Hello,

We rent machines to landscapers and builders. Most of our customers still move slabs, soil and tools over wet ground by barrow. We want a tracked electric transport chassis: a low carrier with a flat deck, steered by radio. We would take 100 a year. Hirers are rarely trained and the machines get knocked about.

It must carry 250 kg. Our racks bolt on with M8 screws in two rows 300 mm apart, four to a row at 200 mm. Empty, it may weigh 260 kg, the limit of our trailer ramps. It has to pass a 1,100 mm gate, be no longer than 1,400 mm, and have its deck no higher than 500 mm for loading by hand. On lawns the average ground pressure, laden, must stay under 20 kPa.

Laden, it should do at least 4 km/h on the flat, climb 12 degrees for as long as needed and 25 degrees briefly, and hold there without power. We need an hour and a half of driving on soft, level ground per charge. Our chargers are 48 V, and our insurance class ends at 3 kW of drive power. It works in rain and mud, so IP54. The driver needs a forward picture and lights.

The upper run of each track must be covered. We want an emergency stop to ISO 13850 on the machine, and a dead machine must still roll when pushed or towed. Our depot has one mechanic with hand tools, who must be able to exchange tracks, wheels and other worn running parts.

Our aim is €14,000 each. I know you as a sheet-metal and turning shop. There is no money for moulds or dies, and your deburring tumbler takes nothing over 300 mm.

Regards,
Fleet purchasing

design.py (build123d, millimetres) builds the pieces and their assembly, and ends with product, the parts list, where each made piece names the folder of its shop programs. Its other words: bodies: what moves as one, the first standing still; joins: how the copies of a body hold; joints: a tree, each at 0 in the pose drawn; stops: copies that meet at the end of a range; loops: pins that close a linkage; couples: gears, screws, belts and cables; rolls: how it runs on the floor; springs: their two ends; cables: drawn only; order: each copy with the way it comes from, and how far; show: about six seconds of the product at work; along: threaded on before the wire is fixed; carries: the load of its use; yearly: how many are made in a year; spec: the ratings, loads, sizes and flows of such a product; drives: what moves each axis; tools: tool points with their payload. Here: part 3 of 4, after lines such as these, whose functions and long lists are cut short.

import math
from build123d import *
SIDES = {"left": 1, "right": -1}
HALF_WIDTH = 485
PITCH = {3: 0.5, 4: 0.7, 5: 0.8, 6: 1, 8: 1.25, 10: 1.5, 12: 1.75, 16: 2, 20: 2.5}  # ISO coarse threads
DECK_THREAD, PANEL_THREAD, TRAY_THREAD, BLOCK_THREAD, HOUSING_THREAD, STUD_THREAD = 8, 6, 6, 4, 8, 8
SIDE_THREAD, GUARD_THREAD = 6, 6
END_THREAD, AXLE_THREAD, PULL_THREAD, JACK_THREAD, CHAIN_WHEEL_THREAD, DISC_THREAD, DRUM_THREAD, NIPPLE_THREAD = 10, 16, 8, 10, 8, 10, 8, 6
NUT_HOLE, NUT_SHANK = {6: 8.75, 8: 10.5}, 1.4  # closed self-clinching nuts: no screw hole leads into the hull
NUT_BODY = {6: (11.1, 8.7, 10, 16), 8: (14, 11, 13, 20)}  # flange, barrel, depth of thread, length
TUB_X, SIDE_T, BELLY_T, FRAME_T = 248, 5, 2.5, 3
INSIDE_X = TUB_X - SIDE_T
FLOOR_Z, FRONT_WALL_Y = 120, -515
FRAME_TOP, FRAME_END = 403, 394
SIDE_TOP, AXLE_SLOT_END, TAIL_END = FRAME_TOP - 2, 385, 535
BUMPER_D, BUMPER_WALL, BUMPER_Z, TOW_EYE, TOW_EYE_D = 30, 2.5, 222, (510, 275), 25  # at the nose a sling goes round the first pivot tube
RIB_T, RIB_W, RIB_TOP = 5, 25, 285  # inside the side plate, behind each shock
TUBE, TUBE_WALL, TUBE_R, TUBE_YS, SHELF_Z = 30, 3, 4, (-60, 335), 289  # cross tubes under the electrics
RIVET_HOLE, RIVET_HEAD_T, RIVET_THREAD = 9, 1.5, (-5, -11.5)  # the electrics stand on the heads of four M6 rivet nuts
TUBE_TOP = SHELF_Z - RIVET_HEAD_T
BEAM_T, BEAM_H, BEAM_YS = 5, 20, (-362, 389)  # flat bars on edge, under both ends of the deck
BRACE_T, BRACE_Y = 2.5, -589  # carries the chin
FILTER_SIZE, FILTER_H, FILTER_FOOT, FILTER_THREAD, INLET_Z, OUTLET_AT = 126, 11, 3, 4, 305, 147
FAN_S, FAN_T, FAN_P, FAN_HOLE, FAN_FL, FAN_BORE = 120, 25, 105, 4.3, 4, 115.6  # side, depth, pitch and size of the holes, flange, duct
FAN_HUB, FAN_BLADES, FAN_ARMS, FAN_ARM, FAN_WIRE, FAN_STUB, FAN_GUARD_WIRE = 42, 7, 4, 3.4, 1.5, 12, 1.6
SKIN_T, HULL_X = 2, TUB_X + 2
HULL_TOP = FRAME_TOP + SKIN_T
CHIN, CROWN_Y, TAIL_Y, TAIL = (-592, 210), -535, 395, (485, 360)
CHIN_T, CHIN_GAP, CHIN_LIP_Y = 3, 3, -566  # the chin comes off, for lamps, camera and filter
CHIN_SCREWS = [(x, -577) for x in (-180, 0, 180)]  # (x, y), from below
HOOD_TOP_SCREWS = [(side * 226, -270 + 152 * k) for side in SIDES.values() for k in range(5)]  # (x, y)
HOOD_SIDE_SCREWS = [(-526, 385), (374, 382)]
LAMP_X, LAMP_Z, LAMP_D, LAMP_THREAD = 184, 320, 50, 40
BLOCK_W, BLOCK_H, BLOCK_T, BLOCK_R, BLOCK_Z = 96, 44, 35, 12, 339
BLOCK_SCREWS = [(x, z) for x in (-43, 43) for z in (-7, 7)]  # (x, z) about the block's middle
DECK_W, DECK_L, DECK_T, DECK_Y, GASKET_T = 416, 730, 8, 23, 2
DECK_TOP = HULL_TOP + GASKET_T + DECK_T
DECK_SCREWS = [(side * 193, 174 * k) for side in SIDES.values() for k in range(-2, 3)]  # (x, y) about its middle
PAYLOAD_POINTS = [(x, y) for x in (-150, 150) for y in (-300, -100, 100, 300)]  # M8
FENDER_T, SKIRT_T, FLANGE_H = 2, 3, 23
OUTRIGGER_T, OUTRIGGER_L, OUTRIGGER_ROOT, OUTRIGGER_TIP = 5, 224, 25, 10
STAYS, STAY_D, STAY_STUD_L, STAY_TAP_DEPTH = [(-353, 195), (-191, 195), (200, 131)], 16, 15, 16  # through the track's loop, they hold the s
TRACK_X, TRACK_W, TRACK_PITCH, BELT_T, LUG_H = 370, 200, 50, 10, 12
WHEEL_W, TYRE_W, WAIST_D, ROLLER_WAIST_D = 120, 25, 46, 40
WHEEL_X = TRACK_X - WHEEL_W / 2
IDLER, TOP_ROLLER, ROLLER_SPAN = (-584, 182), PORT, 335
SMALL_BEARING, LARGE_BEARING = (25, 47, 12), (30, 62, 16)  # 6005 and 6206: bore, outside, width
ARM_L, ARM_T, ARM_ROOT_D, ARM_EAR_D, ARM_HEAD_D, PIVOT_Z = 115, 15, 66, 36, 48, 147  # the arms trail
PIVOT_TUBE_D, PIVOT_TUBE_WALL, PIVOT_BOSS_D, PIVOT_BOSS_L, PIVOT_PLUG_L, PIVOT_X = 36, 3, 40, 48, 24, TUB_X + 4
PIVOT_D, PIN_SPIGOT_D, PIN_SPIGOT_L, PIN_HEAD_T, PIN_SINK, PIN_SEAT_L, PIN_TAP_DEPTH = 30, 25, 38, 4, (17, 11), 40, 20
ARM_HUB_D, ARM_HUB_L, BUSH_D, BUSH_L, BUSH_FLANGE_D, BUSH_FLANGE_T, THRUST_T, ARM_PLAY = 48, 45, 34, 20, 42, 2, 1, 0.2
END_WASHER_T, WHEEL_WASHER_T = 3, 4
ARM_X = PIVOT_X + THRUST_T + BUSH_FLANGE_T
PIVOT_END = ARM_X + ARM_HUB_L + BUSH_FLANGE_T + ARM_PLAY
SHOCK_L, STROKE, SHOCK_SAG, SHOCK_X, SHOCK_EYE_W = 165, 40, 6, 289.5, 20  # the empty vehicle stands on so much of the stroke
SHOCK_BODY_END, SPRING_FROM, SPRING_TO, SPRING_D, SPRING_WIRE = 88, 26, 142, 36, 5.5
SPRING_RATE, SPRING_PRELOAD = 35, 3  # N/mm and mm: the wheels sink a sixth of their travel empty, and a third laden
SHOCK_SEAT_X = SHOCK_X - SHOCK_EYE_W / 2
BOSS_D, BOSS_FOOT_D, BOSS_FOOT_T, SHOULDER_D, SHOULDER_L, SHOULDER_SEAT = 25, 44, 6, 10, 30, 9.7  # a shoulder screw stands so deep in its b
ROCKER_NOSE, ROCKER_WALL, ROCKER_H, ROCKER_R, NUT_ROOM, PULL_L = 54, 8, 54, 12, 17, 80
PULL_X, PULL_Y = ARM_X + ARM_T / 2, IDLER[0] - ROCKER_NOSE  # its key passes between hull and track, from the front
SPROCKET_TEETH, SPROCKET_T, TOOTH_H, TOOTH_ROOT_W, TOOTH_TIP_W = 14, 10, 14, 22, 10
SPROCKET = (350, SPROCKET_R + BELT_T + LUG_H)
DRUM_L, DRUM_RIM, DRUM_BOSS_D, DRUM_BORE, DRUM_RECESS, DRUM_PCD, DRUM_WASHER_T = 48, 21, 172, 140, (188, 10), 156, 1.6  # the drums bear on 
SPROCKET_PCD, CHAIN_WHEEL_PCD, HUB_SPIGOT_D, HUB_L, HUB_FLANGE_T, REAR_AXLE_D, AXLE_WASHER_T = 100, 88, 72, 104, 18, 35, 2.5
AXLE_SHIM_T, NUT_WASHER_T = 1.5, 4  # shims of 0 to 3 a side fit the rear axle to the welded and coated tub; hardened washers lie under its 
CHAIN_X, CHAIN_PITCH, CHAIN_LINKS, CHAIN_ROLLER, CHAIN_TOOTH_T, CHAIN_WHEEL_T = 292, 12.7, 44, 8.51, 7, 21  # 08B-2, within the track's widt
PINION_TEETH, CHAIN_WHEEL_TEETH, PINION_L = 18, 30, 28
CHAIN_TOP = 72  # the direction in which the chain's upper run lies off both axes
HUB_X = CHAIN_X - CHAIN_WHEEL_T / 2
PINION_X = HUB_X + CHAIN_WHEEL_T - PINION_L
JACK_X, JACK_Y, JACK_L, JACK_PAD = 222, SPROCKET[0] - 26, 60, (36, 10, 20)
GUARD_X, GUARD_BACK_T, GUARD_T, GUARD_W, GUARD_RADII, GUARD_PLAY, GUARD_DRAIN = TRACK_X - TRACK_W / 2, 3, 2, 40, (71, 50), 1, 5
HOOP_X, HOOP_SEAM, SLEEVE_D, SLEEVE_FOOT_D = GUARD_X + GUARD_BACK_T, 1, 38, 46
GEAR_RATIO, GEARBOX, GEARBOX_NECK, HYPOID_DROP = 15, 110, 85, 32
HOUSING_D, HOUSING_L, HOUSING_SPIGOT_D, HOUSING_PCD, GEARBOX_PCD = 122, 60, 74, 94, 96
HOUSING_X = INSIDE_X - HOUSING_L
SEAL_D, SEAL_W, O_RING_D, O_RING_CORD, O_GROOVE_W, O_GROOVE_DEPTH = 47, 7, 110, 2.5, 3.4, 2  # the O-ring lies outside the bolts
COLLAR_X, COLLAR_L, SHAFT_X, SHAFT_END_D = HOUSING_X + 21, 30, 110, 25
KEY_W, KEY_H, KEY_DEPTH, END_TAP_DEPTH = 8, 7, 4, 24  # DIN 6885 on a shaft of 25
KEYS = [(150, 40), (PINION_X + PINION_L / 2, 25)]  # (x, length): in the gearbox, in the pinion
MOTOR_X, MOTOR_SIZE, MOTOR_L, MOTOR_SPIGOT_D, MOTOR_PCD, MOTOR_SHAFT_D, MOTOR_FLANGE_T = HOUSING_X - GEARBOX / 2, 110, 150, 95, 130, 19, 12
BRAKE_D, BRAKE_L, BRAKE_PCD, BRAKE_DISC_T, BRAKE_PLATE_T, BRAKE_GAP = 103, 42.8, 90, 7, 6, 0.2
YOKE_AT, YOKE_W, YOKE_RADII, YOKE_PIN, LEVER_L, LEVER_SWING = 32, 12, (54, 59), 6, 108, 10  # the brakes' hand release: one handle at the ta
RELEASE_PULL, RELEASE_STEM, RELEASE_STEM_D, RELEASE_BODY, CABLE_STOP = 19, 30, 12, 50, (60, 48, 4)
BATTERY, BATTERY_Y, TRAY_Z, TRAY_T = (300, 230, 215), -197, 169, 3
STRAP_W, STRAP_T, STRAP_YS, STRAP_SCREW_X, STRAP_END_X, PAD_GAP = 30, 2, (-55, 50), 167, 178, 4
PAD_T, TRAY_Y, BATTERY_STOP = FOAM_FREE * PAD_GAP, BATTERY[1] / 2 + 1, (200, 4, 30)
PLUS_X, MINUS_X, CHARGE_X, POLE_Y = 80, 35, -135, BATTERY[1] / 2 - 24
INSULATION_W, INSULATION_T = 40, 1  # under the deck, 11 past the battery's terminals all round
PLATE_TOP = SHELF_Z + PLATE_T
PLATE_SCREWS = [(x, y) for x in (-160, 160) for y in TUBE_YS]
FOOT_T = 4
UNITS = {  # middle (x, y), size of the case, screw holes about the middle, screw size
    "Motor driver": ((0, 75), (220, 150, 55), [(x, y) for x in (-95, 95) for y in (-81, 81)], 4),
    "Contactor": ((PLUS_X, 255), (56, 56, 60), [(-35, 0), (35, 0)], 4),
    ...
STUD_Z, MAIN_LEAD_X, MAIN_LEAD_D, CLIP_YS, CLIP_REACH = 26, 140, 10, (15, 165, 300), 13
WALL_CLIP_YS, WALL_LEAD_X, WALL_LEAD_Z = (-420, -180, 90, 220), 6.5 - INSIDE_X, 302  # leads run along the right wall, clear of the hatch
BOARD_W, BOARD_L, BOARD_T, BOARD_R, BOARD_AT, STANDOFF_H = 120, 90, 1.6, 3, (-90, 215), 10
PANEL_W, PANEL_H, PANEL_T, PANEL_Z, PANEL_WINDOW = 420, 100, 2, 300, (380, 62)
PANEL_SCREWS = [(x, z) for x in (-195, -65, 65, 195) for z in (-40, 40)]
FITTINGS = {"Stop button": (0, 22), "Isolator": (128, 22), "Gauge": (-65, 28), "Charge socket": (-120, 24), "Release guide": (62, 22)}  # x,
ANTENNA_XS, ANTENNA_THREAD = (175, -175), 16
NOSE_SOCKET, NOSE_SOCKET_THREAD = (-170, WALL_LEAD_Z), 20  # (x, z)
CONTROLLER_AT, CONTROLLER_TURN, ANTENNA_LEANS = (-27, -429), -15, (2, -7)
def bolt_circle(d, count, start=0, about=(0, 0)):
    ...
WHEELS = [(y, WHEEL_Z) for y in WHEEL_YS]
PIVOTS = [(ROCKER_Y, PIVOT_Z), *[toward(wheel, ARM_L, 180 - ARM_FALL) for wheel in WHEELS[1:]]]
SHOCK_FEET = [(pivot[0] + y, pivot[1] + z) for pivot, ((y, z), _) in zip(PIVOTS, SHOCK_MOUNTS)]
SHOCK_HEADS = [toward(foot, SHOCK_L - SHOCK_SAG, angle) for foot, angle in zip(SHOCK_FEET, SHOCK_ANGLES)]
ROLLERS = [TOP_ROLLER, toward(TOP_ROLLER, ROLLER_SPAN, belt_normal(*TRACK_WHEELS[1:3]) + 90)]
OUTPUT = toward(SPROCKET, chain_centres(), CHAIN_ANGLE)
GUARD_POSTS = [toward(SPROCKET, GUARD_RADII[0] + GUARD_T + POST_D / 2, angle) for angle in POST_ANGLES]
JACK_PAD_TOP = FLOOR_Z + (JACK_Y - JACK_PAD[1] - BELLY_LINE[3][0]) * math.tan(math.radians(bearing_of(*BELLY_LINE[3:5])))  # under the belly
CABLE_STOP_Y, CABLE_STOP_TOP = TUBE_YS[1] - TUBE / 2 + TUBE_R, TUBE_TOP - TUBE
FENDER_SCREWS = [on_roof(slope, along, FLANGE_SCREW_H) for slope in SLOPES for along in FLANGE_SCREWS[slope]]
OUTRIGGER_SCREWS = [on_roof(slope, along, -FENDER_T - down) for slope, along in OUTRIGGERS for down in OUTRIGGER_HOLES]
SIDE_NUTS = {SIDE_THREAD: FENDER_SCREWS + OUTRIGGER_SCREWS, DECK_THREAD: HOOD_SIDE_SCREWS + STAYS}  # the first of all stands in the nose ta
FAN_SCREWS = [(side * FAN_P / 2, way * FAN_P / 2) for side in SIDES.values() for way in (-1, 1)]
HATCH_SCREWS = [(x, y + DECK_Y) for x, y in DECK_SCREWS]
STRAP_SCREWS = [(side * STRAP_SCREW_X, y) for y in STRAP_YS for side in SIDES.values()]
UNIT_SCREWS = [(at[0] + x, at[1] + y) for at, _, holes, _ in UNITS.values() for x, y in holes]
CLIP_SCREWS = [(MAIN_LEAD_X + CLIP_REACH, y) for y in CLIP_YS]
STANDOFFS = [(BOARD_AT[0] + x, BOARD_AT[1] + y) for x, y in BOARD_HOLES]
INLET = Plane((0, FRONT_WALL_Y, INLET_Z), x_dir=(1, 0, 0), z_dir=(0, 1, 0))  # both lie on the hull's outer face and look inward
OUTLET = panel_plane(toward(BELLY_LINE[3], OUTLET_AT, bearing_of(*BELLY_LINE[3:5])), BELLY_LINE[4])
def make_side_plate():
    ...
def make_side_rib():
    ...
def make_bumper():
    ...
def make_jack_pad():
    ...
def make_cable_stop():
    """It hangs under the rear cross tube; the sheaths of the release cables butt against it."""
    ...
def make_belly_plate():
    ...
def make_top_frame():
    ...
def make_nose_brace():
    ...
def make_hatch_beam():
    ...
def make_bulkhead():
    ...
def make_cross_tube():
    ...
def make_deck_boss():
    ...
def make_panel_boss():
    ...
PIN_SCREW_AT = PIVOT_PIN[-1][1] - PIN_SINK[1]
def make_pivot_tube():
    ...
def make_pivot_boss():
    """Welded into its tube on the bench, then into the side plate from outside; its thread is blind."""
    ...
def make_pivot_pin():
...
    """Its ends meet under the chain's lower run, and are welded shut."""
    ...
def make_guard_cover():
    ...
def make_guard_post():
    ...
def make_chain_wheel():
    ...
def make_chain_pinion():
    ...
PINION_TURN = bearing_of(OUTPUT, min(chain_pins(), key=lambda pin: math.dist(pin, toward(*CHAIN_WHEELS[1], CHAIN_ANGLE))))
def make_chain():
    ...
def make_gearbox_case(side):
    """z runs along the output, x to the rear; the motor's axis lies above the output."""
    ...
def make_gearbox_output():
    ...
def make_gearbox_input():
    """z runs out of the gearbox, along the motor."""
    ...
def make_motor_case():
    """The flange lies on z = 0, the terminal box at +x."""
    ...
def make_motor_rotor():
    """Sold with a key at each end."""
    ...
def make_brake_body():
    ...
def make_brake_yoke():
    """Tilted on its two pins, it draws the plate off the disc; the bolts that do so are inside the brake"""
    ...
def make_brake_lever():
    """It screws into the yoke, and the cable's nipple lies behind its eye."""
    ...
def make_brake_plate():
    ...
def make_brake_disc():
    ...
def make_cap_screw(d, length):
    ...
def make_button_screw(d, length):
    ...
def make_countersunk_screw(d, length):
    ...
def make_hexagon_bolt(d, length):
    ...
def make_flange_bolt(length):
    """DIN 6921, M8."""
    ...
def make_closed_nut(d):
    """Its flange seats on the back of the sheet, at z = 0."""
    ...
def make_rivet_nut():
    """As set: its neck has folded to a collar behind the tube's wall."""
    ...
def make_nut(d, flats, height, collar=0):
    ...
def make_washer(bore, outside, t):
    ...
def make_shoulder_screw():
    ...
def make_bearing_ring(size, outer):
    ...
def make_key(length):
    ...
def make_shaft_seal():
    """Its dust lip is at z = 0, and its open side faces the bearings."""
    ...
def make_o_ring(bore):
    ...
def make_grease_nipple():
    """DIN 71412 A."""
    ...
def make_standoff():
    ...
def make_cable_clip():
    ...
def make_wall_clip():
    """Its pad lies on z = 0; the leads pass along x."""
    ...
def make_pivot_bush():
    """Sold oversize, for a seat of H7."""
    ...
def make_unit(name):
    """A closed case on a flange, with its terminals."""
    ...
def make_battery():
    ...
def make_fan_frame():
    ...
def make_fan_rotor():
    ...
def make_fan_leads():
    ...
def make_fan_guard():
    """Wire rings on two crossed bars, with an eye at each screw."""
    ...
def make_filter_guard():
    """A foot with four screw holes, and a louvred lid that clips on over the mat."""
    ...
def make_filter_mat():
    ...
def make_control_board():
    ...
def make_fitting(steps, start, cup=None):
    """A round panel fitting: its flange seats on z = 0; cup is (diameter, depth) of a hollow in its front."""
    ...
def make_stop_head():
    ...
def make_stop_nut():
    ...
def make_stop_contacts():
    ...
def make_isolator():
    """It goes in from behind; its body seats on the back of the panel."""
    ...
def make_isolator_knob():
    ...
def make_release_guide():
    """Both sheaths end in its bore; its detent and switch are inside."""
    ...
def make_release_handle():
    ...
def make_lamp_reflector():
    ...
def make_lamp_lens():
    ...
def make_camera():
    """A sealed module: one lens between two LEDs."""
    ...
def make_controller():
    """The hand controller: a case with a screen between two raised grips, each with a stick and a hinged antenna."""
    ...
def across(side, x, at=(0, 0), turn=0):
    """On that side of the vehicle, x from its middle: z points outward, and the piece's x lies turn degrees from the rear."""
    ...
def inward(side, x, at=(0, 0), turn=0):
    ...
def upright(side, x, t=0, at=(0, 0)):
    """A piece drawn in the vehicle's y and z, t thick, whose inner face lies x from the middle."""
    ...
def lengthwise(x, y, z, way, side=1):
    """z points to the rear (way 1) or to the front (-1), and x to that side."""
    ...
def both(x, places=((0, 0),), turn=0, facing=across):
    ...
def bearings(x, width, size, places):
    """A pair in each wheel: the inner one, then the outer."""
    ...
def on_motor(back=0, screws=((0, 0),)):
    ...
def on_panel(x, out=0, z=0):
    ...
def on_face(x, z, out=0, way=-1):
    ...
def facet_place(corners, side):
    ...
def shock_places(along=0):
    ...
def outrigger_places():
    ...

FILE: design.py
def key_places(x):
    return [place * Location(Plane((SHAFT_END_D / 2 - KEY_DEPTH, 0, 0), x_dir=(0, 0, 1), z_dir=(1, 0, 0))) for place in both(x, [OUTPUT], PINION_TURN)]


def copies(piece, places):
    return [Part(piece.wrapped.Moved(place.wrapped)) for place in places]


def level(z, places):
    return [Pos(x, y, z) for x, y in places]


def hanging(z, places):
    return [place * Rot(180, 0, 0) for place in level(z, places)]


def on_vent(vent, inside, way, places=((0, 0),)):
    """So far inside the hull's outer face, with z looking inward (way 1) or outward (-1)."""
    return [Location(vent) * Pos(x, y, inside) * Rot(90 - 90 * way, 0, 0) for x, y in places]


LAMPS = [on_face(side * LAMP_X, LAMP_Z) for side in SIDES.values()]
SMALL_BEARINGS = [place for places in (WHEELS, ROLLERS, [IDLER]) for place in bearings(WHEEL_X, WHEEL_W, SMALL_BEARING, places)]
LARGE_BEARINGS = bearings(HUB_X, HUB_L, LARGE_BEARING, [SPROCKET]) + bearings(COLLAR_X - LARGE_BEARING[2], COLLAR_L + 2 * LARGE_BEARING[2], LARGE_BEARING, [OUTPUT])
SHOCK_EYES = both(SHOCK_SEAT_X - SHOULDER_SEAT, SHOCK_HEADS) + both(SHOCK_SEAT_X - SHOULDER_SEAT, SHOCK_FEET)
WHEEL_PLACES = both(WHEEL_X, WHEELS) + both(WHEEL_X, ROLLERS) + both(WHEEL_X, [IDLER])
DRUM_FACE, DRUM_PLACES = SPROCKET_T / 2 + DRUM_GRIP, bolt_circle(DRUM_PCD, 6, CHAIN_TOP, SPROCKET)
STRAP_FEET = [(x, BATTERY_Y + y) for x, y in STRAP_SCREWS]
SMALL_NUTS = both(INSIDE_X, SIDE_NUTS[SIDE_THREAD], facing=inward) + hanging(TRAY_Z - TRAY_T, STRAP_FEET) + level(CHIN[1] + CHIN_T, CHIN_SCREWS)
LARGE_NUTS = (both(INSIDE_X, SIDE_NUTS[DECK_THREAD], facing=inward) + hanging(FRAME_TOP - FRAME_T, HOOD_TOP_SCREWS)
              + hanging(DECK_TOP - DECK_T, [(x, DECK_Y + y) for x, y in PAYLOAD_POINTS]))
FILTERS = on_vent(INLET, 0, -1) + on_vent(OUTLET, 0, -1)
FILTER_NUTS = on_vent(INLET, BELLY_T, 1, FAN_SCREWS) + on_vent(OUTLET, BELLY_T + FAN_FL, 1, FAN_SCREWS) + on_vent(OUTLET, BELLY_T + FAN_T - FAN_FL, -1, FAN_SCREWS)
FAN = on_vent(OUTLET, BELLY_T, 1)[0] * Rot(0, 0, -90)  # its leads leave to the right

if __name__ == "__main__":
    assembly = Compound(children=[
        *copies(make_belly_plate(), [Pos()]),  # Belly plate
        *copies(make_side_plate(), [upright(side, INSIDE_X, SIDE_T) for side in SIDES.values()]),  # Side plate
        *copies(make_top_frame(), [Pos(0, 0, FRAME_TOP - FRAME_T)]),  # Top frame
        *copies(make_hatch_beam(), [Pos(0, y, FRAME_TOP - FRAME_T - BEAM_H / 2) for y in BEAM_YS]),  # Hatch beam
        *copies(make_bulkhead(), [lengthwise(0, TUBE_YS[0] + BELLY_T / 2, FLOOR_Z + BELLY_T, -1)]),  # Bulkhead
        *copies(make_cross_tube(), [Pos(0, y, TUBE_TOP - TUBE / 2) for y in TUBE_YS]),  # Cross tube
        *copies(make_pivot_tube(), [across(1, 0, at) for at in PIVOTS]),  # Pivot tube
        *copies(make_pivot_boss(), both(PIVOT_X, PIVOTS)),  # Pivot boss
        *copies(make_roller_axle(), both(TUB_X, ROLLERS)),  # Roller axle
        *copies(make_shock_boss(), both(TUB_X, SHOCK_HEADS)),  # Shock boss
        *copies(make_side_rib(), level(FLOOR_Z + BELLY_T, [(side * (INSIDE_X - RIB_W / 2), y) for side in SIDES.values() for y, _ in SHOCK_HEADS])),  # Side rib
        *copies(make_bumper(), [across(1, 0, (TAIL_END - BUMPER_D / 2 - 3, BUMPER_Z))]),  # Bumper
        *copies(make_cable_stop(), [lengthwise(0, CABLE_STOP_Y + CABLE_STOP[2], CABLE_STOP_TOP, -1)]),  # Cable stop
        *copies(make_jack_pad(), [Pos(side * (INSIDE_X - JACK_PAD[0] / 2), JACK_Y - JACK_PAD[1] / 2, JACK_PAD_TOP - JACK_PAD[2] / 2) for side in SIDES.values()]),  # Jack pad
        *copies(make_battery_tray(), [Pos(0, BATTERY_Y, TRAY_Z)]),  # Battery tray
        *copies(make_battery_stop(), [Pos(0, BATTERY_Y + way * (TRAY_Y + BATTERY_STOP[1] / 2), TRAY_Z) for way in (-1, 1)]),  # Battery stop
        *copies(make_nose_brace(), [Pos(0, 0, CHIN[1] - BRACE_T)]),  # Nose brace
        *copies(make_deck_boss(), level(FRAME_TOP - FRAME_T, HATCH_SCREWS)),  # Deck boss
        *copies(make_panel_boss(), [on_panel(x, -PANEL_T - GASKET_T - BELLY_T, z) for x, z in PANEL_SCREWS]),  # Panel boss
        *copies(make_closed_nut(6), SMALL_NUTS),  # Small closed nut
        *copies(make_closed_nut(8), LARGE_NUTS),  # Large closed nut

        *copies(make_rocker_plate(), [upright(side, ARM_X, ARM_T, PIVOTS[0]) for side in SIDES.values()]),  # Rocker plate
        *copies(make_arm_plate(), [upright(side, ARM_X, ARM_T, at) for side in SIDES.values() for at in PIVOTS[1:]]),  # Arm plate
        *copies(make_arm_hub(), both(ARM_X, PIVOTS, 270)),  # Arm hub
        *copies(make_wheel_axle(), both(ARM_X + ARM_T, WHEELS)),  # Wheel axle
        *copies(make_arm_stud(), both(ARM_X + ARM_T, SHOCK_FEET)),  # Arm stud
        *copies(make_pivot_bush(), both(ARM_X, PIVOTS, facing=inward) + both(ARM_X + ARM_HUB_L, PIVOTS)),  # Pivot bush
        *copies(make_o_ring(BUSH_FLANGE_D), both(ARM_X - BUSH_FLANGE_T / 2, PIVOTS) + both(PIVOT_END - (BUSH_FLANGE_T + ARM_PLAY) / 2, PIVOTS)),  # Pivot seal
        *copies(make_grease_nipple(), hanging(PIVOT_Z - ARM_HUB_D / 2, [(side * (ARM_X + ARM_HUB_L / 2), y) for side in SIDES.values() for y, _ in PIVOTS])),  # Grease nipple
        *copies(make_washer(PIVOT_D, 47, THRUST_T), both(PIVOT_X, PIVOTS)),  # Thrust washer
        *copies(make_pivot_pin(), both(PIVOT_X, PIVOTS)),  # Pivot pin
        *copies(make_cap_screw(10, 100), both(PIVOT_X + PIN_SCREW_AT, PIVOTS)),  # Pivot screw
        *copies(make_shock_body(), shock_places()),  # Shock body
        *copies(make_shock_rod(), shock_places(-SHOCK_SAG)),  # Shock rod
        *copies(make_shock_spring(), shock_places(SPRING_FROM)),  # Shock spring
        *copies(make_bump_rubber(), shock_places(-SHOCK_SAG)),  # Bump rubber
        *copies(make_shoulder_screw(), SHOCK_EYES),  # Shock screw
        *copies(make_road_wheel(), both(WHEEL_X, WHEELS)),  # Road wheel
        *copies(make_carrier_roller(), both(WHEEL_X, ROLLERS)),  # Carrier roller
        *copies(make_idler(), both(WHEEL_X, [IDLER])),  # Idler
        *copies(make_bearing_cup(), [place * end for place in WHEEL_PLACES for end in (Rot(180, 0, 0), Pos(0, 0, WHEEL_W))]),  # Bearing cup
        *copies(make_wheel_spacer(), [place * Pos(0, 0, SMALL_BEARING[2]) for place in WHEEL_PLACES]),  # Wheel spacer

        *copies(make_bearing_ring(SMALL_BEARING, False), SMALL_BEARINGS),  # Wheel bearing inner
        *copies(make_bearing_ring(SMALL_BEARING, True), SMALL_BEARINGS),  # Wheel bearing outer
        *copies(make_washer(17, 30, WHEEL_WASHER_T), [place * Pos(0, 0, WHEEL_W) for place in WHEEL_PLACES]),  # Wheel washer
        *copies(make_nut(16, 24, 14.8, 4.8), [place * Pos(0, 0, WHEEL_W + WHEEL_WASHER_T) for place in WHEEL_PLACES]),  # Wheel nut
        *copies(make_idler_axle(), both(ARM_X, [IDLER])),  # Idler axle
        *copies(make_idler_collar(), both(ARM_X + ARM_T, [IDLER])),  # Idler collar
        *copies(make_button_screw(PULL_THREAD, PULL_L), [lengthwise(side * PULL_X, PULL_Y, IDLER[1], -1) for side in SIDES.values()]),  # Tension screw
        *copies(make_nut(PULL_THREAD, 13, 6.8, 2.4), [lengthwise(side * PULL_X, PULL_Y + ROCKER_WALL + 0.2, IDLER[1], 1) for side in SIDES.values()]),  # Tension nut

        *copies(make_rear_axle(), [across(1, 0, SPROCKET)]),  # Rear axle
        *copies(make_washer(LARGE_BEARING[0], 42, AXLE_SHIM_T), both(AXLE_SHOULDER_X, [SPROCKET])),  # Axle shim
        *copies(make_washer(LARGE_BEARING[0], 42, AXLE_WASHER_T), both(AXLE_SHOULDER_X + AXLE_SHIM_T, [SPROCKET])),  # Shoulder washer
        *copies(make_hexagon_bolt(JACK_THREAD, JACK_L), [lengthwise(side * JACK_X, JACK_Y + JACK_L, SPROCKET[1], 1) for side in SIDES.values()]),  # Jack screw
        *copies(make_nut(JACK_THREAD, 16, 5), [lengthwise(side * JACK_X, SPROCKET[0] + REAR_AXLE_D / 2, SPROCKET[1], 1) for side in SIDES.values()]),  # Jack nut
        *copies(make_axle_sleeve(), both(TUB_X, [SPROCKET])),  # Axle sleeve
        *copies(make_sprocket_hub(), both(HUB_X, [SPROCKET], CHAIN_TOP)),  # Sprocket hub
        *copies(make_hub_spacer(), both(HUB_X + LARGE_BEARING[2], [SPROCKET])),  # Hub spacer
        *copies(make_track_sprocket(), [across(1, side * TRACK_X - SPROCKET_T / 2, SPROCKET, CHAIN_TOP) for side in SIDES.values()]),  # Track sprocket
        *copies(make_cap_screw(10, 25), both(TRACK_X + SPROCKET_T / 2, bolt_circle(SPROCKET_PCD, 6, CHAIN_TOP, SPROCKET))),  # Sprocket screw
        *copies(make_sprocket_drum(), both(TRACK_X - SPROCKET_T / 2, [SPROCKET], CHAIN_TOP, inward) + both(TRACK_X + SPROCKET_T / 2, [SPROCKET], CHAIN_TOP)),  # Sprocket drum
        *copies(make_washer(8.4, 16, DRUM_WASHER_T), both(TRACK_X - DRUM_FACE, DRUM_PLACES, facing=inward) + both(TRACK_X + DRUM_FACE, DRUM_PLACES)),  # Drum washer
        *copies(make_cap_screw(8, 100), both(TRACK_X - DRUM_FACE - DRUM_WASHER_T, DRUM_PLACES, facing=inward)),  # Drum screw
        *copies(make_nut(8, 13, 6.8, 2.4), both(TRACK_X + DRUM_FACE + DRUM_WASHER_T, DRUM_PLACES)),  # Drum nut
        *copies(make_chain_wheel(), both(HUB_X, [SPROCKET], CHAIN_TOP)),  # Chain wheel
        *copies(make_button_screw(8, 35), both(HUB_X, bolt_circle(CHAIN_WHEEL_PCD, 6, CHAIN_TOP, SPROCKET), facing=inward)),  # Chain wheel screw
        *copies(make_washer(21, 37, NUT_WASHER_T), both(HUB_X + HUB_L, [SPROCKET])),  # Axle washer
        *copies(make_nut(20, 30, 18, 6), both(HUB_X + HUB_L + NUT_WASHER_T, [SPROCKET])),  # Axle nut
        *copies(make_bearing_ring(LARGE_BEARING, False), LARGE_BEARINGS),  # Drive bearing inner
        *copies(make_bearing_ring(LARGE_BEARING, True), LARGE_BEARINGS),  # Drive bearing outer
        *copies(make_chain(), [upright(side, CHAIN_X) for side in SIDES.values()]),  # Chain
        *copies(make_chain_pinion(), both(PINION_X, [OUTPUT], PINION_TURN)),  # Chain pinion
        *copies(make_washer(11, 34, END_WASHER_T), both(PINION_X + PINION_L, [OUTPUT])),  # End washer
        *copies(make_hexagon_bolt(10, 20), both(PINION_X + PINION_L + END_WASHER_T, [OUTPUT])),  # End bolt
        *copies(make_guard_back(), [upright(side, GUARD_X, GUARD_BACK_T) for side in SIDES.values()]),  # Guard back
        *copies(make_guard_hoop(), [upright(side, HOOP_X, GUARD_W) for side in SIDES.values()]),  # Guard hoop
        *copies(make_guard_cover(), [upright(side, HOOP_X + GUARD_W, GUARD_T) for side in SIDES.values()]),  # Guard cover
        *copies(make_guard_post(), both(HOOP_X, GUARD_POSTS)),  # Guard post
        *copies(make_cap_screw(6, 12), both(GUARD_X, GUARD_POSTS, facing=inward)),  # Guard screw
        *copies(make_track(), [upright(side, TRACK_X) for side in SIDES.values()]),  # Track
        *copies(make_track_clips(), [upright(side, TRACK_X) for side in SIDES.values()]),  # Track clips

        *copies(make_bearing_housing(), both(HOUSING_X, [OUTPUT])),  # Bearing housing
        *copies(make_housing_spacer(), both(COLLAR_X, [OUTPUT])),  # Housing spacer
        *copies(make_flange_bolt(20), both(TUB_X, bolt_circle(HOUSING_PCD, 6, about=OUTPUT))),  # Housing bolt
        *copies(make_shaft_seal(), both(HOUSING_X + HOUSING_END - 0.5, [OUTPUT], facing=inward)),  # Shaft seal
        *copies(make_o_ring(O_RING_D), both(INSIDE_X - O_GROOVE_DEPTH / 2, [OUTPUT])),  # Housing O-ring
        *copies(make_drive_shaft(), both(0, [OUTPUT], PINION_TURN)),  # Drive shaft
        *copies(make_key(KEYS[0][1]), key_places(KEYS[0][0])),  # Gearbox key
        *copies(make_key(KEYS[1][1]), key_places(KEYS[1][0])),  # Pinion key
        across(1, HOUSING_X, OUTPUT) * make_gearbox_case(1),  # Gearbox left-1
        across(-1, HOUSING_X, OUTPUT) * make_gearbox_case(-1),  # Gearbox right-1
        *copies(make_gearbox_output(), both(HOUSING_X, [OUTPUT], PINION_TURN)),  # Gearbox output
        *copies(make_gearbox_input(), on_motor()),  # Gearbox input
        *copies(make_cap_screw(8, 130), both(HOUSING_X - GEARBOX, bolt_circle(GEARBOX_PCD, 4, about=OUTPUT), facing=inward)),  # Gearbox screw
        *copies(make_motor_case(), on_motor()),  # Motor
        *copies(make_motor_rotor(), on_motor()),  # Motor rotor
        *copies(make_cap_screw(8, 25), on_motor(MOTOR_FLANGE_T, bolt_circle(MOTOR_PCD, 4, 45))),  # Motor screw
        *copies(make_brake_body(), on_motor(MOTOR_L)),  # Brake
        *copies(make_brake_plate(), on_motor(MOTOR_L)),  # Brake plate
        *copies(make_brake_disc(), on_motor(MOTOR_L)),  # Brake disc
        *copies(make_cap_screw(5, 50), on_motor(MOTOR_L + BRAKE_L, bolt_circle(BRAKE_PCD, 3, 60))),  # Brake screw
        *copies(make_brake_yoke(), on_motor(MOTOR_L + YOKE_AT)),  # Brake yoke
        *copies(make_brake_lever(), on_motor(MOTOR_L + YOKE_AT)),  # Brake lever

        *copies(make_battery(), [Pos(0, BATTERY_Y, TRAY_Z)]),  # Battery
        *copies(make_battery_strap(), [Pos(0, BATTERY_Y + y, TRAY_Z) for y in STRAP_YS]),  # Battery strap
        *copies(make_battery_pad(), [Pos(0, BATTERY_Y + y, TRAY_Z + BATTERY[2] + PAD_GAP - PAD_T) for y in STRAP_YS]),  # Battery pad
        *copies(make_cap_screw(6, 12), level(TRAY_Z + STRAP_T, STRAP_FEET)),  # Strap screw
        *copies(make_rivet_nut(), level(TUBE_TOP, PLATE_SCREWS)),  # Rivet nut
        *copies(make_cap_screw(6, 20), level(PLATE_TOP, PLATE_SCREWS)),  # Plate screw
        *copies(make_electronics_plate(), [Pos(0, 0, SHELF_Z)]),  # Electronics plate
        Pos(*UNITS["Motor driver"][0], PLATE_TOP) * make_unit("Motor driver"),  # Motor driver-1
        Pos(*UNITS["Contactor"][0], PLATE_TOP) * make_unit("Contactor"),  # Contactor-1
        Pos(*UNITS["Fuse holder"][0], PLATE_TOP) * make_unit("Fuse holder"),  # Fuse holder-1
        Pos(*UNITS["Control fuse"][0], PLATE_TOP) * make_unit("Control fuse"),  # Control fuse-1
        Pos(*UNITS["Converter"][0], PLATE_TOP) * make_unit("Converter"),  # Converter-1
        Pos(*UNITS["Receiver"][0], PLATE_TOP) * make_unit("Receiver"),  # Receiver-1
        *copies(make_cap_screw(4, 10), level(PLATE_TOP + FOOT_T, UNIT_SCREWS) + [on_face(x, BLOCK_Z + z, -SKIN_T, 1) for x, z in BLOCK_SCREWS]),  # Unit screw
        *copies(make_cable_clip(), level(PLATE_TOP, [(MAIN_LEAD_X, y) for y in CLIP_YS])),  # Cable clip
        *copies(make_cap_screw(5, 8), level(PLATE_TOP + 1.8, CLIP_SCREWS)),  # Clip screw
        *copies(make_wall_clip(), [inward(-1, INSIDE_X, (y, WALL_LEAD_Z)) for y in WALL_CLIP_YS]),  # Wall clip
        *copies(make_standoff(), level(PLATE_TOP, STANDOFFS)),  # Standoff
        *copies(make_control_board(), [Pos(*BOARD_AT, PLATE_TOP + STANDOFF_H)]),  # Control board
        *copies(make_button_screw(3, 6), level(PLATE_TOP + STANDOFF_H + BOARD_T, STANDOFFS)),  # Board screw
        *copies(make_panel_gasket(), [on_panel(0, -PANEL_T - GASKET_T)]),  # Panel gasket
        *copies(make_rear_panel(), [on_panel(0, -PANEL_T)]),  # Rear panel
        *copies(make_button_screw(6, 10), [on_panel(x, 0, z) for x, z in PANEL_SCREWS]),  # Panel screw
        on_panel(FITTINGS["Stop button"][0]) * make_fitting([(22, 13), (29.5, 11)], -13, (18.3, 6)),  # Stop button-1
        on_panel(FITTINGS["Stop button"][0]) * make_stop_head(),  # Stop head-1
        on_panel(FITTINGS["Stop button"][0]) * make_stop_contacts(),  # Stop contacts-1
        on_panel(FITTINGS["Stop button"][0]) * make_stop_nut(),  # Stop nut-1
        on_panel(FITTINGS["Isolator"][0]) * make_isolator(),  # Isolator-1
        on_panel(FITTINGS["Isolator"][0]) * make_isolator_knob(),  # Isolator knob-1
        on_panel(FITTINGS["Isolator"][0]) * make_washer(22, 30, 1.5),  # Isolator seal-1
        on_panel(FITTINGS["Isolator"][0], 1.2) * make_nut(22, 30, 6),  # Isolator nut-1
        on_panel(FITTINGS["Gauge"][0]) * make_fitting([(28, 26), (37, 4)], -26, (28, 1)),  # Gauge-1
        on_panel(FITTINGS["Gauge"][0], -PANEL_T - 6) * make_nut(28, 34, 6),  # Gauge nut-1
        on_panel(FITTINGS["Charge socket"][0]) * make_fitting([(24, 28), (34, 3), (27, 10), (32, 9)], -28),  # Charge socket-1
        on_panel(FITTINGS["Charge socket"][0], -PANEL_T - 6) * make_nut(24, 30, 6),  # Charge socket nut-1
        on_panel(FITTINGS["Release guide"][0]) * make_release_guide(),  # Release guide-1
        on_panel(FITTINGS["Release guide"][0]) * make_release_handle(),  # Release handle-1
        on_panel(FITTINGS["Release guide"][0], -PANEL_T - 6) * make_nut(22, 27, 6),  # Release nut-1
        *copies(make_fitting([(ANTENNA_THREAD, 12), (19, 27)], -12), [on_panel(x) for x in ANTENNA_XS]),  # Antenna
        *copies(make_nut(ANTENNA_THREAD, 20, 4), [on_panel(x, -PANEL_T - 4) for x in ANTENNA_XS]),  # Antenna nut
        lengthwise(NOSE_SOCKET[0], FRONT_WALL_Y, NOSE_SOCKET[1], -1) * make_fitting([(NOSE_SOCKET_THREAD, 18), (28, 3), (22, 12)], -18),  # Nose socket-1
        lengthwise(NOSE_SOCKET[0], FRONT_WALL_Y + BELLY_T, NOSE_SOCKET[1], 1) * make_nut(NOSE_SOCKET_THREAD, 26, 5),  # Nose socket nut-1
        FAN * make_fan_frame(),  # Fan-1
        FAN * make_fan_rotor(),  # Fan rotor-1
        FAN * make_fan_leads(),  # Fan leads-1
        FAN * Pos(0, 0, FAN_T) * make_fan_guard(),  # Fan guard-1
        *copies(make_cap_screw(4, 12), on_vent(OUTLET, BELLY_T + FAN_T + FAN_GUARD_WIRE, 1, FAN_SCREWS)),  # Fan guard screw
        *copies(make_filter_guard(), FILTERS),  # Filter guard
        *copies(make_filter_mat(), FILTERS),  # Filter mat
        *copies(make_cap_screw(4, 12), on_vent(INLET, -FILTER_FOOT, -1, FAN_SCREWS)),  # Inlet screw
        *copies(make_cap_screw(4, 16), on_vent(OUTLET, -FILTER_FOOT, -1, FAN_SCREWS)),  # Fan screw
        *copies(make_nut(4, 7, 3.2, 1.8), FILTER_NUTS),  # Filter nut

        *copies(make_hood(), [Pos()]),  # Hood
        *copies(make_hood_side(), [upright(side, TUB_X, SKIN_T) for side in SIDES.values()]),  # Hood side
        *copies(make_cheek(), [facet_place(CHEEK_CORNERS, side) for side in SIDES.values()]),  # Cheek
        *copies(make_brow(), [facet_place(BROW_CORNERS, side) for side in SIDES.values()]),  # Brow
        *copies(make_nose_tab(), [upright(side, INSIDE_X, SIDE_T) for side in SIDES.values()]),  # Nose tab
        *copies(make_chin_cover(), [Pos()]),  # Chin cover
        *copies(make_cap_screw(6, 12), hanging(CHIN[1] - BRACE_T, CHIN_SCREWS)),  # Chin screw
        *copies(make_button_screw(8, 16), level(HULL_TOP, HOOD_TOP_SCREWS) + both(HULL_X, HOOD_SIDE_SCREWS)),  # Hood screw
        *copies(make_fitting([(LAMP_THREAD, 32), (LAMP_D, 7)], -32, (34, 17)), LAMPS),  # Lamp
        *copies(make_lamp_reflector(), LAMPS),  # Lamp reflector
        *copies(make_lamp_lens(), LAMPS),  # Lamp lens
        *copies(make_nut(LAMP_THREAD, 46, 6), [place * Pos(0, 0, -SKIN_T - 6) for place in LAMPS]),  # Lamp nut
        *copies(make_sensor_block(), [on_face(0, BLOCK_Z)]),  # Sensor block
        *copies(make_camera(), [on_face(0, BLOCK_Z)]),  # Camera
        *copies(make_deck_gasket(), [Pos(0, DECK_Y, FRAME_TOP)]),  # Deck gasket
        *copies(make_deck(), [Pos(0, DECK_Y, HULL_TOP + GASKET_T)]),  # Deck
        *copies(make_deck_insulation(), [Pos((PLUS_X + CHARGE_X) / 2, BATTERY_Y + POLE_Y, HULL_TOP + GASKET_T - INSULATION_T)]),  # Deck insulation
        *copies(make_countersunk_screw(8, 20), level(DECK_TOP, HATCH_SCREWS)),  # Deck screw
        *copies(make_outrigger(), outrigger_places()),  # Outrigger
        *copies(make_fender_left(), [Pos(HULL_X, 0, 0)]),  # Fender left
        *copies(make_fender_right(), [Pos(-HULL_X, 0, 0)]),  # Fender right
        *copies(make_skirt(), [upright(side, HALF_WIDTH - SKIRT_T, SKIRT_T) for side in SIDES.values()]),  # Skirt
        *copies(make_skirt_stay(), both(TUB_X, STAYS)),  # Skirt stay
        *copies(make_button_screw(6, 16), both(HULL_X + FENDER_T, FENDER_SCREWS) + both(TUB_X + OUTRIGGER_T, OUTRIGGER_SCREWS)),  # Fender screw
        *copies(make_button_screw(6, 16), both(HALF_WIDTH, STAYS)),  # Skirt screw
        *copies(make_controller(), [Location((*CONTROLLER_AT, HULL_TOP), CONTROLLER_TURN)]),  # Controller
    ])


# ---------------------------------------------------------------- the product
TAN, BLACK = "#d9b08a paint", "black paint"


def made(material, finish, *names):
    return {name: {"folder": name.lower().replace(" ", "_"), "material": material, "finish": finish} for name in names}


def thread(male, d, pitch, start, end):
    return {"male": male, "d": d, "pitch": pitch, "from": list(start), "to": list(end)}


def axial(male, d, pitch, start, end):
    return [thread(male, d, pitch, (0, 0, start), (0, 0, end))]


def bought(what, material, finish, grams, **more):
    return {"bought": what, "material": material, "finish": finish, "grams": grams, **more}


def closed_nut(d, grams):
    return bought(f"closed-end self-clinching nut M{d}, for a hole of {NUT_HOLE[d]}", "steel", "zinc steel", grams, threads=axial(False, d, PITCH[d], -NUT_SHANK, NUT_BODY[d][2] - NUT_SHANK))


def gearbox_case(side):
    taps = [(x + side * HYPOID_DROP, y - GEARBOX / 2) for x, y in bolt_circle(MOTOR_PCD, 4, 45)]
    return bought(GEARBOX_NAME, "aluminium A380", "grey paint", 3200, threads=[thread(False, 8, PITCH[8], (-GEARBOX_NECK, *at), (18 - GEARBOX_NECK, *at)) for at in taps])


S235, S355, SHEET_ALLOY, BAR_ALLOY = "mild steel S235", "structural steel S355", "aluminium 5052-H32", "aluminium 6061-T6"
GEARBOX_NAME = f"helical-hypoid gearbox {GEAR_RATIO} to 1, 130 N m, hollow output 25, for a motor flange of 110"
MOTOR_NAME = "brushless motor 48 V 1500 W, 3000 rpm, 4.8 N m, Hall sensors, flange 110, shaft 19 at both ends"
BRAKE_NAME = "spring-applied brake 8 N m, 24 V, bore 19, 103 x 42.8, with hand release"
RELEASE_NAME = "pull handle for two Bowden cables, twist to lock, with switch, panel hole 22, IP65"
SHOCK_NAME = f"coil-over shock absorber, {SHOCK_L} between eyes of 10, stroke {STROKE}, with rebound buffer, spring {SPRING_RATE} N/mm, free length {SPRING_TO - SPRING_FROM + SPRING_PRELOAD}"
TRACK_NAME = f"endless rubber track belt {TRACK_W} x {TRACK_PITCH} x {len(track_stations())}, with steel clips round its bars"
STOP_NAME = "emergency stop button 22 mm, 40 mm head, twist release, 2 NC"
ISOLATOR_NAME = "battery isolator switch 48 V 200 A, IP65"
GAUGE_NAME = "battery gauge 48 V, panel hole 28, IP65"
CHARGE_NAME = "charge socket 3 pins 58 V 20 A with interlock pin and cap, IP67"
ANTENNA_NAME = "dome antenna 2.4 GHz with an M16 stud and seal, IP67"
NOSE_NAME = "sealed bulkhead connector with plug, 8 pins 5 A, M20, IP67"
LAMP_NAME = "LED lamp 24 V 5 W, bezel 50, IP67"
FAN_NAME = "axial fan 120 x 120 x 25, 24 V, 135 m3/h"
FILTER_NAME = "fan filter for a fan of 120, with louvred lid, seal and mat, IP54"

# Every screw that has no lock nut is set with medium threadlocker.
PIECES = {
    **made(S235, BLACK, "Belly plate", "Top frame", "Hatch beam", "Bulkhead", "Cross tube", "Battery tray", "Battery stop", "Deck boss", "Panel boss", "Nose brace", "Cable stop"),
    **made(S235, BLACK, "Outrigger", "Guard back", "Guard hoop", "Guard cover", "Guard post", "Axle sleeve", "Bumper", "Jack pad"),
    **made(S355, BLACK, "Side plate", "Side rib", "Pivot tube", "Pivot boss", "Roller axle", "Shock boss"),
    **made(S355, BLACK, "Rocker plate", "Arm plate", "Arm hub", "Wheel axle", "Arm stud", "Track sprocket"),
    **made(S235, TAN, "Rear panel"),
    **made(SHEET_ALLOY, TAN, "Hood", "Hood side", "Cheek", "Brow", "Nose tab", "Deck", "Fender left", "Fender right", "Skirt", "Chin cover"),
    **made(SHEET_ALLOY, "aluminium", "Electronics plate"),
    **made(BAR_ALLOY, TAN, "Sensor block"),
    **made(BAR_ALLOY, "aluminium", "Bearing cup"),
    **made(BAR_ALLOY, "black anodised aluminium", "Sprocket hub", "Bearing housing", "Skirt stay"),
    **made(S355, "zinc steel", "Wheel spacer", "Idler collar"),
    **made(S235, "zinc steel", "Hub spacer", "Housing spacer", "Battery strap"),
    **made("alloy steel 42CrMo4", "blackened steel", "Drive shaft", "Rear axle", "Idler axle", "Pivot pin"),
    **made("PA6", "black plastic", "Road wheel", "Carrier roller", "Idler", "Sprocket drum"),
    **made("foam", "black rubber", "Deck gasket", "Panel gasket", "Battery pad"),  # closed-cell EPDM
    **made("FR4", "green plastic", "Control board", "Deck insulation"),
    "Small closed nut": closed_nut(6, 5),
    "Large closed nut": closed_nut(8, 10),
    "Pivot bush": bought("flanged wrapped bronze bush with grease pockets, 30 x 34 x 20, flange 42 x 2", "phosphor bronze", "bronze", 42),
    "Pivot seal": {"bought": f"ORING {BUSH_FLANGE_D}x{O_RING_CORD}"},
    "Grease nipple": bought("straight cone-headed grease nipple, M6 x 1", "zinc steel", "zinc steel", 3.1, threads=axial(True, NIPPLE_THREAD, PITCH[6], -5.5, 0)),
    "Pivot screw": {"bought": "ISO4762 M10x100"},
    "Thrust washer": bought("hardened thrust washer AS 3047, 30 x 47 x 1", "spring steel", "steel", 8),
    "Shoulder washer": bought("hardened support washer DIN 988, 30 x 42 x 2.5", "spring steel", "steel", 13),
    "Axle shim": bought(f"shim ring DIN 988, 30 x 42 x {AXLE_SHIM_T}", "spring steel", "steel", 8),
    "End washer": bought("extra large washer ISO 7094 M10, 34 x 3, zinc steel", "mild steel", "zinc steel", 19),
    "End bolt": {"bought": "ISO4017 M10x20"},
    "Shock body": bought(SHOCK_NAME, "steel", BLACK, 190),
    "Shock rod": bought(SHOCK_NAME, "steel", "chrome", 110),
    "Shock spring": bought(SHOCK_NAME, "spring steel", BLACK, 200),
    "Bump rubber": bought(SHOCK_NAME, "rubber", "black rubber", 4),
    "Shock screw": bought("shoulder screw 10 x 30, M8, ISO 7379, 12.9", "alloy steel 12.9", "blackened steel", 32.7, threads=axial(True, 8, PITCH[8], -2.8, -13)),
    "Wheel bearing inner": bought("ball bearing 6005-2RS, 25 x 47 x 12", "bearing steel 100Cr6", "steel", 26),
    "Wheel bearing outer": bought("ball bearing 6005-2RS, 25 x 47 x 12", "bearing steel 100Cr6", "steel", 54),
    "Drive bearing inner": bought("ball bearing 6206-2RS, 30 x 62 x 16", "bearing steel 100Cr6", "steel", 65),
    "Drive bearing outer": bought("ball bearing 6206-2RS, 30 x 62 x 16", "bearing steel 100Cr6", "steel", 135),
    "Wheel washer": bought("hardened washer EN 14399-5 M16, 17 x 30 x 4", "steel C45", "zinc steel", 15),
    "Wheel nut": {"bought": "ISO7040 M16"},  # tightened to 70 N m, on the idler too
    "Tension screw": bought(f"socket button head screw ISO 7380 M8 x {PULL_L}, threaded to the head, class 10.9", "steel, class 10.9", "zinc steel", 29,
                            threads=axial(True, PULL_THREAD, PITCH[8], 0, -PULL_L)),
    "Tension nut": {"bought": "ISO7040 M8"},  # locked on the screw with high-strength threadlocker
    "Jack screw": {"bought": f"ISO4017 M10x{JACK_L}"},
    "Jack nut": {"bought": "ISO4035 M10"},
    "Sprocket screw": {"bought": "ISO4762 M10x25"},
    "Drum screw": {"bought": "ISO4762 M8x100"},
    "Drum washer": {"bought": "ISO7089 M8"},
    "Drum nut": {"bought": "ISO7040 M8"},
    "Chain wheel": bought("plate sprocket 08B-2, 30 teeth, finish-bored 72 with six holes", "steel C45", "steel", 1020),
    "Chain wheel screw": {"bought": "ISO7380 M8x35"},
    "Axle washer": bought("hardened washer EN 14399-5 M20, 21 x 37 x 4", "steel C45", "zinc steel", 23),
    "Axle nut": {"bought": "ISO7040 M20"},
    "Chain": bought(f"roller chain 08B-2, duplex, O-ring sealed and greased, {CHAIN_LINKS} pitches", "steel", "grey steel", 780),
    "Chain pinion": bought("sprocket 08B-2, 18 teeth, bore 25, keyway 8", "steel C45", "steel", 600),
    "Guard screw": {"bought": "ISO4762 M6x12"},
    "Track": bought(TRACK_NAME, "rubber", "black rubber", 9000),
    "Track clips": bought(TRACK_NAME, "steel", "zinc steel", 1020, flexible=True),
    "Housing bolt": bought("hex flange bolt M8 x 20, class 8.8, zinc plated, DIN 6921", "steel, class 8.8", "zinc steel", 17.1, threads=axial(True, 8, PITCH[8], -2.5, -20)),
    "Shaft seal": bought("rotary shaft seal 30 x 47 x 7, type AS, nbr", "rubber", "black rubber", 16),
    "Housing O-ring": {"bought": f"ORING {O_RING_D}x{O_RING_CORD}"},
    "Gearbox key": bought("parallel key DIN6885 A 8 x 7 x 40, steel C45", "steel C45", "bright steel", 17),
    "Pinion key": bought("parallel key DIN6885 A 8 x 7 x 25, steel C45", "steel C45", "bright steel", 10),
    "Gearbox left": gearbox_case(1),
    "Gearbox right": gearbox_case(-1),
    "Gearbox output": bought(GEARBOX_NAME, "steel", "steel", 1400),
    "Gearbox input": bought(GEARBOX_NAME, "steel", "steel", 200),
    "Gearbox screw": {"bought": "ISO4762 M8x130"},
    "Motor": bought(MOTOR_NAME, "aluminium", BLACK, 3600, threads=[thread(False, 5, PITCH[5], (*at, MOTOR_L), (*at, MOTOR_L - 12)) for at in bolt_circle(BRAKE_PCD, 3, 60)]),
    "Motor rotor": bought(MOTOR_NAME, "steel", "steel", 1900),
    "Motor screw": {"bought": "ISO4762 M8x25"},
    "Brake": bought(BRAKE_NAME, S235, "zinc steel", 1008),
    "Brake plate": bought(BRAKE_NAME, S235, "grey steel", 348),
    "Brake disc": bought(BRAKE_NAME, "steel hub, aluminium disc with linings", "black linings", 144),
    "Brake screw": {"bought": "ISO4762 M5x50"},
    "Brake yoke": bought(BRAKE_NAME, S235, "zinc steel", 95, threads=[thread(False, YOKE_PIN, PITCH[6], (-YOKE_RADII[1], 0, 0), (-YOKE_RADII[0], 0, 0))]),
    "Brake lever": bought(BRAKE_NAME, S235, "zinc steel", 22, threads=[thread(True, YOKE_PIN, PITCH[6], (-YOKE_RADII[1], 0, 0), (-YOKE_RADII[0], 0, 0))]),
    "Battery": bought("lithium iron phosphate battery pack 48 V 50 Ah, 100 A, 150 A peak, with BMS protection board, thermistor, fused charge port and two handles", "steel", "#27467a paint", 22000),
    "Strap screw": {"bought": "ISO4762 M6x12"},
    "Rivet nut": bought("blind rivet nut M6, flat head, sheet 3-5.5, steel", "zinc steel", "zinc steel", 4.7, set=True, threads=axial(False, 6, PITCH[6], *RIVET_THREAD)),
    "Plate screw": {"bought": "ISO4762 M6x20"},
    "Motor driver": bought("dual brushless motor driver 48 V, 2 x 80 A peak, Hall inputs, RS-485, enable input", "aluminium", "black anodised aluminium", 1900),
    "Contactor": bought("DC contactor 200 A, coil 24 V, with auxiliary contact and precharge resistor", "PBT-GF30", "grey plastic", 430),
    "Fuse holder": bought("fuse holder with MEGA fuse 150 A 58 V", "PBT-GF30", "red plastic", 110),
    "Control fuse": bought("fuse holder with blade fuse 5 A 58 V", "PBT-GF30", "black plastic", 20),
    "Converter": bought("DC-DC converter 48 V to 24 V 5 A", "aluminium", "aluminium", 270),
    "Receiver": bought("radio receiver 2.4 GHz with video link, SBUS, 7 to 36 V", "ABS", "black plastic", 25),
    "Unit screw": {"bought": "ISO4762 M4x10"},
    "Cable clip": bought("cushioned cable clamp for a lead of 10, hole for M5", "zinc steel", "zinc steel", 7),
    "Clip screw": {"bought": "ISO4762 M5x8"},
    "Wall clip": bought("self-adhesive cable clip, 25 x 28, opening 23 x 8.5", "PA6", "black plastic", 3),
    "Standoff": bought("brass board pillar M3 x 10, with a stud of 6", "brass", "brass", 2.2,
                       threads=axial(True, 3, PITCH[3], -0.75, -6) + axial(False, 3, PITCH[3], STANDOFF_H, STANDOFF_H - 6)),
    "Board screw": {"bought": "ISO7380 M3x6"},
    "Panel screw": {"bought": "ISO7380 M6x10"},
    "Stop button": bought(STOP_NAME, "PA6", "yellow plastic", 14, threads=axial(True, 22, 1.5, -13, -0.5)),
    "Stop head": bought(STOP_NAME, "PA6", "red plastic", 14),
    "Stop contacts": bought(STOP_NAME, "PA6", "grey plastic", 28),
    "Stop nut": bought(STOP_NAME, "PA6", "grey plastic", 4, threads=axial(False, 22, 1.5, -PANEL_T - 6, -PANEL_T)),
    "Isolator": bought(ISOLATOR_NAME, "PA6-GF30", "black plastic", 190, threads=axial(True, 22, 1.5, -PANEL_T, 16 - PANEL_T)),
    "Isolator knob": bought(ISOLATOR_NAME, "PA6", "red plastic", 15),
    "Isolator seal": bought(ISOLATOR_NAME, "rubber EPDM", "black rubber", 0.6),
    "Isolator nut": bought(ISOLATOR_NAME, "PA6", "black plastic", 4, threads=axial(False, 22, 1.5, 0, 6)),
    "Gauge": bought(GAUGE_NAME, "ABS", "black plastic", 22, threads=axial(True, 28, 1.5, -26, 0)),

    "Gauge nut": bought(GAUGE_NAME, "PA6", "black plastic", 3, threads=axial(False, 28, 1.5, 0, 6)),
    "Charge socket": bought(CHARGE_NAME, "PA6", "black plastic", 40, threads=axial(True, 24, 1.5, -28, 0)),
    "Charge socket nut": bought(CHARGE_NAME, "PA6", "black plastic", 3, threads=axial(False, 24, 1.5, 0, 6)),
    "Release guide": bought(RELEASE_NAME, "aluminium", "black anodised aluminium", 45, threads=axial(True, 22, 1.5, -RELEASE_BODY, 0)),
    "Release handle": bought(RELEASE_NAME, "PA6", "yellow plastic", 40),
    "Release nut": bought(RELEASE_NAME, "aluminium", "black anodised aluminium", 4, threads=axial(False, 22, 1.5, 0, 6)),
    "Antenna": bought(ANTENNA_NAME, "ABS", "black plastic", 18, threads=axial(True, ANTENNA_THREAD, 1, -12, 0)),
    "Antenna nut": bought(ANTENNA_NAME, "brass", "brass", 5, threads=axial(False, ANTENNA_THREAD, 1, 0, 4)),
    "Nose socket": bought(NOSE_NAME, "PA6", "black plastic", 25, threads=axial(True, NOSE_SOCKET_THREAD, 1.5, -18, 0)),
    "Nose socket nut": bought(NOSE_NAME, "PA6", "black plastic", 2, threads=axial(False, NOSE_SOCKET_THREAD, 1.5, 0, 5)),
    "Fan": bought(FAN_NAME, "pbt, glass-filled", "black plastic", 101.5),
    "Fan rotor": bought(FAN_NAME, "pbt, glass-filled, on a steel ring magnet", "dark grey plastic", 70),
    "Fan leads": bought(FAN_NAME, "copper wire in pvc", "red and black plastic", 0.18),
    "Fan guard": bought("wire finger guard for a fan of 120", "steel", "zinc steel", 36),
    "Fan guard screw": {"bought": "ISO4762 M4x12"},
    "Filter guard": bought(FILTER_NAME, "ABS", "black plastic", 55),
    "Filter mat": bought(FILTER_NAME, "foam", "dark grey plastic", 3),
    "Inlet screw": {"bought": "ISO4762 M4x12"},
    "Fan screw": {"bought": "ISO4762 M4x16"},
    "Filter nut": {"bought": "ISO10511 M4"},
    "Chin screw": {"bought": "ISO4762 M6x12"},
    "Hood screw": {"bought": "ISO7380 M8x16", "finish": "blackened steel"},  # black zinc flake
    "Lamp": bought(LAMP_NAME, "aluminium", BLACK, 80, threads=axial(True, LAMP_THREAD, 1.5, -32, 0)),
    "Lamp reflector": bought(LAMP_NAME, "aluminium", "chrome", 12),
    "Lamp lens": bought(LAMP_NAME, "PC", "clear", 4),
    "Lamp nut": bought(LAMP_NAME, "aluminium", BLACK, 9, threads=axial(False, LAMP_THREAD, 1.5, 0, 6)),
    "Camera": bought("camera module with two LEDs, 24 V 3 W, IP67", "ABS", "black plastic", 60),
    "Deck screw": {"bought": "ISO10642 M8x20"},
    "Fender screw": {"bought": "ISO7380 M6x16"},
    "Skirt screw": {"bought": "ISO7380 M6x16", "finish": TAN},  # its head is painted with the skirt
    "Controller": bought("hand-held radio controller 2.4 GHz with screen", "ABS", "#26272b plastic", 750, prop=True),
}


def numbers(name, *ks):
    return [f"{name}-{k}" for k in ks]


def run_of(name, count, n=1, skip=0):
    """The n-th run of count copies, after the first skip."""
    return numbers(name, *range(skip + (n - 1) * count + 1, skip + n * count + 1))


def put(names, way=None, travel=0):
    return {"put": names, "from": list(way), "travel": travel} if way else {"put": names}


def hinge(name, on, side, x, at, **more):
    return {"name": name, "type": "hinge", "on": on, "moves": name, "at": [side * x, *at], "axis": [1, 0, 0], **more}


ABOVE, BELOW, FRONT, REAR, LEFT, RIGHT = (0, 0, 1), (0, 0, -1), (0, -1, 0), (0, 1, 0), (1, 0, 0), (-1, 0, 0)
BODIES, JOINS, JOINTS, STOPS, LOOPS, COUPLES, SPRINGS, DRIVES, ORDER = {"hull": []}, [], [], [], [], [], [], [], []


def join(kind, piece, others):
    JOINS.extend([piece, other, kind] for other in others)


def fit_wheel(name, wheel, spacer_copy, bearing, n, nuts, carrier, side, at, parts=(), steps=(), cups=()):
    """A wheel on its n-th pair of bearings, which the nut clamps on the axle; it turns with the track."""
    inner, outer, out, back = run_of(f"{bearing} inner", 2, n), run_of(f"{bearing} outer", 2, n), (side, 0, 0), (-side, 0, 0)
    BODIES[name] = [wheel, *cups, *outer, *parts]
    BODIES[carrier] += [*inner, spacer_copy, *nuts]
    JOINTS.append(hinge(name, carrier, side, TRACK_X, at))
    join("press", wheel, cups)
    for seat, ring in zip(cups or [wheel, wheel], outer):
        join("press", seat, [ring])
    ORDER.append({"group": name, "steps": [put([wheel]), *[put([cup], way, 30) for cup, way in zip(cups, (back, out))], put([inner[0], outer[0]], back, 30),
                                           put([spacer_copy], out, 130), put([inner[1], outer[1]], out, 30), *steps]})
    ORDER.extend([put([f"@{name}"], out, 200), *[put([nut], out, 40) for nut in nuts]])


def clinch(name, piece, nuts, way, *steps):
    """Closed nuts are pressed into a plate while it is loose and bare; the coat then seals their flanges."""
    join("press", piece, nuts)  # clinched: the plate's metal flows into an undercut of the shank
    ORDER.append({"group": name, "steps": [put([piece]), put(nuts, way, 25), *steps]})


def fit_tub():
    """MIG welded all along every seam of the hull, and round bosses and axles from outside; then powder coated with its seats and threads masked."""
    small, large = (len(places) for places in SIDE_NUTS.values())
    panel_bosses, deck_bosses, beams, arms = run_of("Panel boss", len(PANEL_SCREWS)), run_of("Deck boss", len(DECK_SCREWS)), run_of("Hatch beam", 2), len(PIVOTS)
    ORDER.extend([put(["Belly plate-1"]), put(panel_bosses, FRONT, 20)])
    for n, (name, side) in enumerate(SIDES.items(), 1):
        plate, outside, inside = f"Side plate-{n}", [*run_of("Roller axle", 2, n), *run_of("Shock boss", arms, n)], [*run_of("Side rib", arms, n), f"Jack pad-{n}"]
        clinch(f"{name} side", plate, run_of("Small closed nut", small, n)[1:] + run_of("Large closed nut", large, n), (-side, 0, 0))
        ORDER.extend([put([f"@{name} side"], (side, 0, 0), 40), put(outside, (side, 0, 0), 30), put(inside[:-1], ABOVE, 300), put(inside[-1:], BELOW, 30)])
        join("weld", plate, ["Belly plate-1", "Top frame-1", "Bulkhead-1", "Bumper-1", "Nose brace-1", *beams, *run_of("Cross tube", 2), *run_of("Pivot boss", arms, n), *outside, *inside])
        join("weld", "Belly plate-1", inside)
    for k in range(1, arms + 1):
        bosses = numbers("Pivot boss", k, arms + k)
        join("weld", f"Pivot tube-{k}", bosses)
        ORDER.extend([{"group": f"pivot beam {k}", "steps": [put([f"Pivot tube-{k}"]), put(bosses[:1], LEFT, 40), put(bosses[1:], RIGHT, 40)]}, put([f"@pivot beam {k}"], LEFT, 540)])
    ORDER.extend([put(["Bumper-1"], REAR, 50), put(["Bulkhead-1"], ABOVE, 300)])
    clinch("tray", "Battery tray-1", run_of("Small closed nut", len(STRAP_SCREWS), skip=2 * small), BELOW, put(["Battery stop-1"], FRONT, 20), put(["Battery stop-2"], REAR, 20))
    ORDER.extend([put(["@tray"], ABOVE, 300), put(["Cross tube-1"], ABOVE, 160), {"group": "rear tube", "steps": [put(["Cross tube-2"]), put(["Cable stop-1"], BELOW, 20)]},
                  put(["@rear tube"], ABOVE, 210), put(["Nose brace-1"], FRONT, 140)])
    clinch("top frame", "Top frame-1", run_of("Large closed nut", len(HOOD_TOP_SCREWS), skip=2 * large), BELOW, put(beams + deck_bosses, BELOW, 20))
    ORDER.append(put(["@top frame"], ABOVE, 40))
    join("weld", "Belly plate-1", ["Bulkhead-1", "Battery tray-1", "Top frame-1", "Nose brace-1", *panel_bosses])
    join("weld", "Battery tray-1", run_of("Battery stop", 2))
    join("weld", "Cross tube-2", ["Cable stop-1"])
    join("weld", "Top frame-1", beams + deck_bosses)
